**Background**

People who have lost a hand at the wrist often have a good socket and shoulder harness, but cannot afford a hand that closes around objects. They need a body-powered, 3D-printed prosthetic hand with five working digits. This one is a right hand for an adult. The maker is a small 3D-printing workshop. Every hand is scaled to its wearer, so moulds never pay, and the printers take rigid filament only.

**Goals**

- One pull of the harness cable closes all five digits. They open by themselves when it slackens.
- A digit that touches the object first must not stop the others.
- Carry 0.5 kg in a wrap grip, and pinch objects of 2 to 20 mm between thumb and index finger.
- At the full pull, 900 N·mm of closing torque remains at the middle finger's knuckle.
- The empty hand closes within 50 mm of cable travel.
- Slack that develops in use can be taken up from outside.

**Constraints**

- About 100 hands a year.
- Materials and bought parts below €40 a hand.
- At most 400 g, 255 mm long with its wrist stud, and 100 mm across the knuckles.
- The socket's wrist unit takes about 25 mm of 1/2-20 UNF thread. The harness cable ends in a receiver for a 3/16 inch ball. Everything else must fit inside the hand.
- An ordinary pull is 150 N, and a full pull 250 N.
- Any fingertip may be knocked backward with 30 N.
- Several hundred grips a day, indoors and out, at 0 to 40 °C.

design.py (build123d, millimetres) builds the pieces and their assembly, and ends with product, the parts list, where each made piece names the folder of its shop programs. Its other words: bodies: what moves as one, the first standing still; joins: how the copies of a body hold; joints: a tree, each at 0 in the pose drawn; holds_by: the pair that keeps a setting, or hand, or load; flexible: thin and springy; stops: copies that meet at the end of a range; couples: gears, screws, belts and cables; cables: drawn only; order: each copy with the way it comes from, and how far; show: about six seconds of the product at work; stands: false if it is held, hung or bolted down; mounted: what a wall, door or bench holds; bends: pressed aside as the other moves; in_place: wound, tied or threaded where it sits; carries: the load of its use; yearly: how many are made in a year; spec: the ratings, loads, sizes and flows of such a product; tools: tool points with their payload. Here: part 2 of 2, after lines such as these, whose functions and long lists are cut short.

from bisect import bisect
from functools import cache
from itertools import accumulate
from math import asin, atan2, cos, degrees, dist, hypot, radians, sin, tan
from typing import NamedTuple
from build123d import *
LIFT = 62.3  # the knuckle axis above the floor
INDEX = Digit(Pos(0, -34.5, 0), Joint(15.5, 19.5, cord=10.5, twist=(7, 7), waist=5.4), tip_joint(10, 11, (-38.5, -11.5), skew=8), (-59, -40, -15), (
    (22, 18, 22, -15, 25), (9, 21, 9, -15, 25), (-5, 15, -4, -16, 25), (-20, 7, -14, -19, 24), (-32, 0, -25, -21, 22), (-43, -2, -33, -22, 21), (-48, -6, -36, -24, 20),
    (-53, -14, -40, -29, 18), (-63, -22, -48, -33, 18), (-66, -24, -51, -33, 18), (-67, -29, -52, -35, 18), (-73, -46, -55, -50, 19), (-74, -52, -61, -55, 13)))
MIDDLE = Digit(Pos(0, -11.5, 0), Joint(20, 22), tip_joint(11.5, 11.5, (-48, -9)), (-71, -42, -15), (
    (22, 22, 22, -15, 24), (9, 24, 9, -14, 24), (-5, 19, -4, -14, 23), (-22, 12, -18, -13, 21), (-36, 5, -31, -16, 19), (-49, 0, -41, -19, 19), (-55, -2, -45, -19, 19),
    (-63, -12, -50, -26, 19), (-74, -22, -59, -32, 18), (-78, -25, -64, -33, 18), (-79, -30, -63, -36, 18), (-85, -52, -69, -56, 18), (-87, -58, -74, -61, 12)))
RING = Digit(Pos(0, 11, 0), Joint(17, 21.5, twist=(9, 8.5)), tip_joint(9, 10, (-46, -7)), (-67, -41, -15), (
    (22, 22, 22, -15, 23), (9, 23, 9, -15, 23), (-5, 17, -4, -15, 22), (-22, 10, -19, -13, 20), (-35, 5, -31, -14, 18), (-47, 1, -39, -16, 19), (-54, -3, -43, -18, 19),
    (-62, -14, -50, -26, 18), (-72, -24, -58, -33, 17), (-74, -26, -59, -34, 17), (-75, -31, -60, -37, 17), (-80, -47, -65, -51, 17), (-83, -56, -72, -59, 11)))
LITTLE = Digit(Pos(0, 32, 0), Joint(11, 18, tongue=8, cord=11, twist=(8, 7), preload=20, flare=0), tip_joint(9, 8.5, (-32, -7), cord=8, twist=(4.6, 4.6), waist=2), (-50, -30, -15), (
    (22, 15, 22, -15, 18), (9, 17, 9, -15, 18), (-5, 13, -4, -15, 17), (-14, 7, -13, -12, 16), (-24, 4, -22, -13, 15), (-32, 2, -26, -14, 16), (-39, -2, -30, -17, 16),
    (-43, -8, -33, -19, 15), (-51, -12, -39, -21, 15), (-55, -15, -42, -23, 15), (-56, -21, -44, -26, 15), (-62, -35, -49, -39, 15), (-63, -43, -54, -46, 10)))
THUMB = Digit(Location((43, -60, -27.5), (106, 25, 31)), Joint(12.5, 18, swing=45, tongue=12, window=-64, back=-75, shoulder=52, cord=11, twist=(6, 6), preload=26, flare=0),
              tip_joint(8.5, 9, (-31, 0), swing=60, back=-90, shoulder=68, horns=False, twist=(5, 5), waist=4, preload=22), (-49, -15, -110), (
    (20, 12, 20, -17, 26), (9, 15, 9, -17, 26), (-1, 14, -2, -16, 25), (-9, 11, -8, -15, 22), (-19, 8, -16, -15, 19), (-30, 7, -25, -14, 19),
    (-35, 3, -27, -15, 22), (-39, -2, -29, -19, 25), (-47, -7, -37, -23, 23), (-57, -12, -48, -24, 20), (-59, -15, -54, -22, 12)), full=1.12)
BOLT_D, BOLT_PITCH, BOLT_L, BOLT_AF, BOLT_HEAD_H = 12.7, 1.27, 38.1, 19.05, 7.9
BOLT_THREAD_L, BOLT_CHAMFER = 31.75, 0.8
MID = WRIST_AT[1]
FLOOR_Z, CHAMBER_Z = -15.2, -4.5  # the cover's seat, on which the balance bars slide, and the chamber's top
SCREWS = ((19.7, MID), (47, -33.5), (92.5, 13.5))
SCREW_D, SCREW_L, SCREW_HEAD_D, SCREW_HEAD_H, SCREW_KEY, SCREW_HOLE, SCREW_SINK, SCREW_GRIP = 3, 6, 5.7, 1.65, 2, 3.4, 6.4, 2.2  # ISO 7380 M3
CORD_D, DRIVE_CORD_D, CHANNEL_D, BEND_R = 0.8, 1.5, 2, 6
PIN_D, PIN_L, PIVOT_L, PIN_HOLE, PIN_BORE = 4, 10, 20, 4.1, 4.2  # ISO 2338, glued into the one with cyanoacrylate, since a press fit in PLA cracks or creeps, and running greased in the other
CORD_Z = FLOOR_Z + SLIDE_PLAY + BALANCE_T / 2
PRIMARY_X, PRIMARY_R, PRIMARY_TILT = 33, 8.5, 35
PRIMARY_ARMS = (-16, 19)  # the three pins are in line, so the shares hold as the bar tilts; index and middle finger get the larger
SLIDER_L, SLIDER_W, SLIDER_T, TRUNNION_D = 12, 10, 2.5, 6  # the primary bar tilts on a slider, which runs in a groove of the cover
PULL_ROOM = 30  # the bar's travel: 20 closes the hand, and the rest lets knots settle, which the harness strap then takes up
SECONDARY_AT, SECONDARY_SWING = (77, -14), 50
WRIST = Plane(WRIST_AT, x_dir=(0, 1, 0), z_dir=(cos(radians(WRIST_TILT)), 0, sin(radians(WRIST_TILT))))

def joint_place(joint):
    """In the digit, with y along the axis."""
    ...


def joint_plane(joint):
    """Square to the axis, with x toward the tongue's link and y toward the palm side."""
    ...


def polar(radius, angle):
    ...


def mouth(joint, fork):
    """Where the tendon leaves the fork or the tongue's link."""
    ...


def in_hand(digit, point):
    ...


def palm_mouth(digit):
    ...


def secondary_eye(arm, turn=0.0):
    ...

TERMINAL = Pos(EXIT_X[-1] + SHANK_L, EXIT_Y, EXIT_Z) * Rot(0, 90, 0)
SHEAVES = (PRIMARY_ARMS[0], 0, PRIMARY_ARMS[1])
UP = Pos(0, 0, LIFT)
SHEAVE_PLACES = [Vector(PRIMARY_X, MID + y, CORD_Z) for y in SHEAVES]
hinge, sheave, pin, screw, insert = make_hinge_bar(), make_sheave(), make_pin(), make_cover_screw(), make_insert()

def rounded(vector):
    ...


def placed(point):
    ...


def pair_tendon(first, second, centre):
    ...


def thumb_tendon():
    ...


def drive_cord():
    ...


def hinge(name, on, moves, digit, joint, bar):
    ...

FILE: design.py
def tendon_travel(name):
    """What a tendon shortens across its two joints as the empty hand closes."""
    def span(joint, angle):
        link, fork = (joint_plane(joint).to_local_coords(mouth(joint, side)) for side in (False, True))
        return (fork - link.rotate(Axis.Z, angle)).length
    return sum(span(joint, 0) - span(joint, angle) for joint, angle in zip((DIGITS[name].base, DIGITS[name].end), CLOSED[name]))


def couple(follows, drive):
    return {"follows": follows, "drive": drive, "ratio": round(TRAVELS[follows] / TRAVELS[drive], 3), "cable": True}


def way_out(digit, joint, angle):
    """A direction square to a joint's axis."""
    return rounded(in_hand(digit, joint_plane(joint).from_local_coords(polar(1, angle))) - in_hand(digit, joint_plane(joint).origin))


def digit_group(name, digit):
    return {"group": name, "steps": [{"put": [TIPS[name]]},
                                     {"put": [SEGMENTS[name]], "from": way_out(digit, digit.end, digit.end.ledge - 182), "travel": 40},
                                     {"put": [TIP_BARS[name]], "from": rounded((digit.place * joint_place(digit.end)).y_axis.direction), "travel": 25}]}


DIGITS = {"index": INDEX, "middle": MIDDLE, "ring": RING, "little": LITTLE, "thumb": THUMB}
PAIRS = (("index", "middle"), ("ring", "little"))
# Where the empty hand closes to, held thumb up: the index meets the thumb, and the other three go on to the palm at a pull of about 20 N.
CLOSED = {"index": (18, 53), "middle": (66, 76), "ring": (66, 75), "little": (65, 74), "thumb": (3, 2)}
# What that asks of the whippletree, so that every cord keeps its length
PAIR_TRAVEL = [sum(map(tendon_travel, pair)) / 2 for pair in PAIRS]
TILT = asin((PAIR_TRAVEL[0] - PAIR_TRAVEL[1]) / (PRIMARY_ARMS[1] - PRIMARY_ARMS[0]))
PRIMARY_TRAVEL = PAIR_TRAVEL[0] + PRIMARY_ARMS[0] * sin(TILT)
ROCK = min((k / 10 for k in range(10 * SECONDARY_SWING)), key=lambda turn: abs((secondary_eye(1, turn) - palm_mouth(THUMB)).length - (secondary_eye(1) - palm_mouth(THUMB)).length - tendon_travel("thumb")))
PAID_OUT = secondary_eye(0).X - secondary_eye(0, ROCK).X
PULL = round(2 * PRIMARY_TRAVEL + PAID_OUT, 1)
TRAVELS = {"pull": PULL, "slider": PRIMARY_TRAVEL, "primary": degrees(TILT), "secondary": ROCK,
           **{f"{name} {joint}": angle for name in DIGITS for joint, angle in zip(("base", "tip"), CLOSED[name])}}
SHEAVE_NAMES = ("index sheave", "drive sheave", "ring sheave")
TIP_BARS = {"index": "Hinge bar-1", "middle": "Hinge bar-2", "ring": "Hinge bar-3", "little": "Little hinge bar-1", "thumb": "Thumb tip hinge bar-1"}
BASE_BARS = {name: "Thumb hinge bar-1" if name == "thumb" else "Knuckle bar-1" for name in DIGITS}
SEGMENTS = {name: f"{name.capitalize()} segment-1" for name in DIGITS}
TIPS = {name: f"{name.capitalize()} tip-1" for name in DIGITS}
RIGID = ["Palm", "Cover", *[f"{name.capitalize()} {link}" for name in DIGITS for link in ("segment", "tip")], "Primary bar", "Secondary bar", "Sheave", "Slider"]
SOFT = ["Knuckle bar", "Hinge bar", "Little hinge bar", "Thumb hinge bar", "Thumb tip hinge bar"]
CORD = {"d": CORD_D, "finish": "#e8e4da plastic"}  # braided polyethylene, 90 kg, and 250 kg for the drive cord; a knot keeps half
product = {
    "name": "Prosthetic hand",
    "yearly": 100,
    "pieces": {
        **{name: {"folder": name.lower().replace(" ", "_"), "material": "PLA", "finish": "#e0bea6 plastic"} for name in RIGID},
        **{name: {"folder": name.lower().replace(" ", "_"), "material": "rubber", "finish": "#8a6a55 rubber"} for name in SOFT},
        "Wrist bolt": {"bought": "hexagon bolt 1/2-20 UNF x 1 1/2, ASME B18.2.1", "material": "alloy steel 42CrMo4", "finish": "blackened steel", "grams": 54,
                       "threads": [{"male": True, "d": BOLT_D, "pitch": BOLT_PITCH, "from": [0, 0, BOLT_THREAD_L - BOLT_L], "to": [0, 0, -BOLT_L]}]},
        "Ball terminal": {"bought": "ball terminal 3/16 for braided cord", "material": "stainless steel 304", "finish": "stainless steel", "grams": 0.6},
        "Liner": {"bought": "PTFE tube 4 x 2, 43 long, one end flared", "material": "PTFE", "finish": "white plastic", "grams": 0.8, "flexible": True},
        "Pin": {"bought": f"ISO2338 {PIN_D}x{PIN_L}"},
        "Pivot pin": {"bought": f"ISO2338 {PIN_D}x{PIVOT_L}"},
        "Insert": {"bought": "INSERT M3x4"},
        "Cover screw": {"bought": f"ISO7380 M{SCREW_D}x{SCREW_L}"},
    },
    # A hinge bar goes with the fork that holds its ends, though its middle turns with the tongue
    "bodies": {
        "palm": ["Palm-1"],
        **{name: [SEGMENTS[name]] for name in DIGITS},
        **{f"{name} tip": [TIPS[name], TIP_BARS[name]] for name in DIGITS},
        "ball": ["Ball terminal-1"],
        "slider": ["Slider-1"],
        "primary": ["Primary bar-1", "Pin-1", "Pin-2", "Pin-3"],
        "secondary": ["Secondary bar-1", "Pin-4"],
        **{name: [f"Sheave-{k + 1}"] for k, name in enumerate(SHEAVE_NAMES)},
    },
    "joins": [
        *[[f"Insert-{k + 1}", "Palm-1", "press"] for k in range(len(SCREWS))],  # knurled, and melted in with a hot tip
        ["Knuckle bar-1", "Palm-1", "press"], ["Thumb hinge bar-1", "Palm-1", "press"],
        *[[TIP_BARS[name], TIPS[name], "press"] for name in DIGITS],
        *[[f"Pin-{k + 1}", "Primary bar-1", "glue"] for k in range(len(SHEAVES))], ["Pin-4", "Secondary bar-1", "glue"], ["Pivot pin-1", "Cover-1", "glue"],
    ],
    "bends": [["Knuckle bar-1", SEGMENTS[name]] for name in DIGITS if name != "thumb"],  # each finger twists its own stretch of the bar
    "joints": [
        *[hinge(f"{name} base", "palm", name, digit, digit.base, BASE_BARS[name]) for name, digit in DIGITS.items()],
        *[hinge(f"{name} tip", name, f"{name} tip", digit, digit.end, TIP_BARS[name]) for name, digit in DIGITS.items()],
        # The ball hangs in the drive cord, hooked to the wearer's harness cable; the closed fingers end its stroke.
        {"name": "pull", "type": "slide", "on": "palm", "moves": "ball", "at": rounded((UP * TERMINAL).position), "axis": [1, 0, 0], "range": [0, PULL], "holds_by": "hand"},
        {"name": "slider", "type": "slide", "on": "palm", "moves": "slider", "at": placed((PRIMARY_X, MID, FLOOR_Z - SLIDER_T / 2)), "axis": [1, 0, 0], "range": [0, PULL_ROOM]},
        {"name": "primary", "type": "hinge", "on": "slider", "moves": "primary", "at": placed((PRIMARY_X, MID, FLOOR_Z - SLIDER_T / 2)), "axis": [0, 0, 1], "range": [-PRIMARY_TILT, PRIMARY_TILT]},
        {"name": "secondary", "type": "hinge", "on": "palm", "moves": "secondary", "at": placed((*SECONDARY_AT, CORD_Z)), "axis": [0, 0, 1], "range": [0, SECONDARY_SWING]},
        *[{"name": name, "type": "hinge", "on": "primary", "moves": name, "at": placed(at), "axis": [0, 0, 1]} for name, at in zip(SHEAVE_NAMES, SHEAVE_PLACES)],
    ],
    "stops": [
        *[{"joint": f"{name} base", "at": at, "between": [SEGMENTS[name], "Palm-1"]} for name, digit in DIGITS.items() for at in (0, digit.base.swing)],
        *[{"joint": f"{name} tip", "at": at, "between": [TIPS[name], SEGMENTS[name]]} for name, digit in DIGITS.items() for at in (0, digit.end.swing)],
        *[{"joint": "slider", "at": at, "between": ["Slider-1", "Cover-1"]} for at in (0, PULL_ROOM)],
    ],
    "couples": [
        couple("slider", "pull"), couple("primary", "slider"), couple("secondary", "pull"),
        *[couple(f"{name} {joint}", "secondary" if name == "thumb" else "slider") for name in DIGITS for joint in ("base", "tip")],
    ],
    # There is no supply, motor or sensor: the wearer's harness pulls the drive cord, and the hinge bars open the hand again.
    "cables": [
        *[{**CORD, "through": pair_tendon(*pair, centre)} for pair, centre in zip(PAIRS, SHEAVE_PLACES[::2])],
        {**CORD, "through": thumb_tendon()},
        {**CORD, "d": DRIVE_CORD_D, "through": drive_cord()},
    ],
    # The cords are reeved on the open cover and threaded to the tips; they are drawn taut and tied there last, from outside, where they can be set again
    "order": [
        {"put": ["Palm-1"]},
        {"put": [f"Insert-{k + 1}" for k in range(len(SCREWS))], "from": [0, 0, -1], "travel": 25},
        {"put": ["Wrist bolt-1"], "path": [rounded(WRIST.z_dir * -(BOLT_L + 8)), [0, 0, -45]]},
        *[step for name, digit in DIGITS.items() for step in (digit_group(name, digit), {"put": [f"@{name}"], "from": way_out(digit, digit.base, -10), "travel": 50})],
        {"put": ["Knuckle bar-1"], "from": [0, 1, 0], "travel": 95},  # drawn in by the thread through its nose
        {"put": ["Thumb hinge bar-1"], "from": rounded(THUMB.place.y_axis.direction), "travel": 35},
        {"group": "primary", "steps": [{"put": ["Primary bar-1"]},
                                       {"put": ["Sheave-1", "Sheave-3"], "from": [-1, 0, 0], "travel": 20}, {"put": ["Sheave-2"], "from": [1, 0, 0], "travel": 20},
                                       {"put": ["Pin-1", "Pin-2", "Pin-3"], "from": [0, 0, 1], "travel": 15}]},
        {"group": "secondary", "steps": [{"put": ["Secondary bar-1"]}, {"put": ["Pin-4"], "from": [0, 0, 1], "travel": 15}]},
        {"group": "cover", "steps": [{"put": ["Cover-1"]},
                                     {"put": ["Liner-1"], "in_place": "threaded"},
                                     {"put": ["@secondary"], "from": [0, -1, 0], "travel": 40},
                                     {"put": ["Pivot pin-1"], "from": [0, 0, 1], "travel": 25},
                                     {"put": ["Slider-1"], "from": [0, 0, 1], "travel": 20},
                                     {"put": ["@primary"], "from": [0, 0, 1], "travel": 20}]},
        {"put": ["@cover"], "from": [0, 0, -1], "travel": 40},
        {"put": [f"Cover screw-{k + 1}" for k in range(len(SCREWS))], "from": [0, 0, -1], "travel": 25},
        {"put": ["Ball terminal-1"], "from": [1, 0, 0], "travel": 15},
    ],
    "show": [
        {"move": {"pull": PULL / 2}, "seconds": 1}, {"move": {"pull": 0}, "seconds": 0.8},
        {"move": {"pull": PULL}, "seconds": 2}, {"move": {"pull": PULL}, "seconds": 0.7}, {"move": {"pull": 0}, "seconds": 1.5},
    ],
    "stands": False,
    "mounted": ["Wrist bolt-1", "Ball terminal-1"],  # the socket holds the stud; the ball is hooked to the harness cable and moves with it
    "tools": [{"on": "Palm-1", "at": [10, MID, LIFT - 40], "payload_kg": 0.5}],  # the middle of the grip; fingers, thumb and palm share the load
    "carries": [{"on": ["Palm-1"], "newtons": 5}],
    "spec": {
        "grams": 320,
        "size": [230, None, None],
        "mates": [["Wrist bolt-1", "1/2-20"]],
        "work": [{"drive": "pull", "by": "arm", "out": "middle base", "travel": 65, "newtons": 900}],  # N mm at the full pull, after friction and the hinge bar
        "loads": [{"joint": "pull", "newtons": 250},  # a wearer's full pull on the harness
                  *[{"on": TIPS[name], "newtons": 30, "way": way_out(digit, digit.end, 220)} for name, digit in DIGITS.items()]],  # a knock that bends a digit back
    },
}
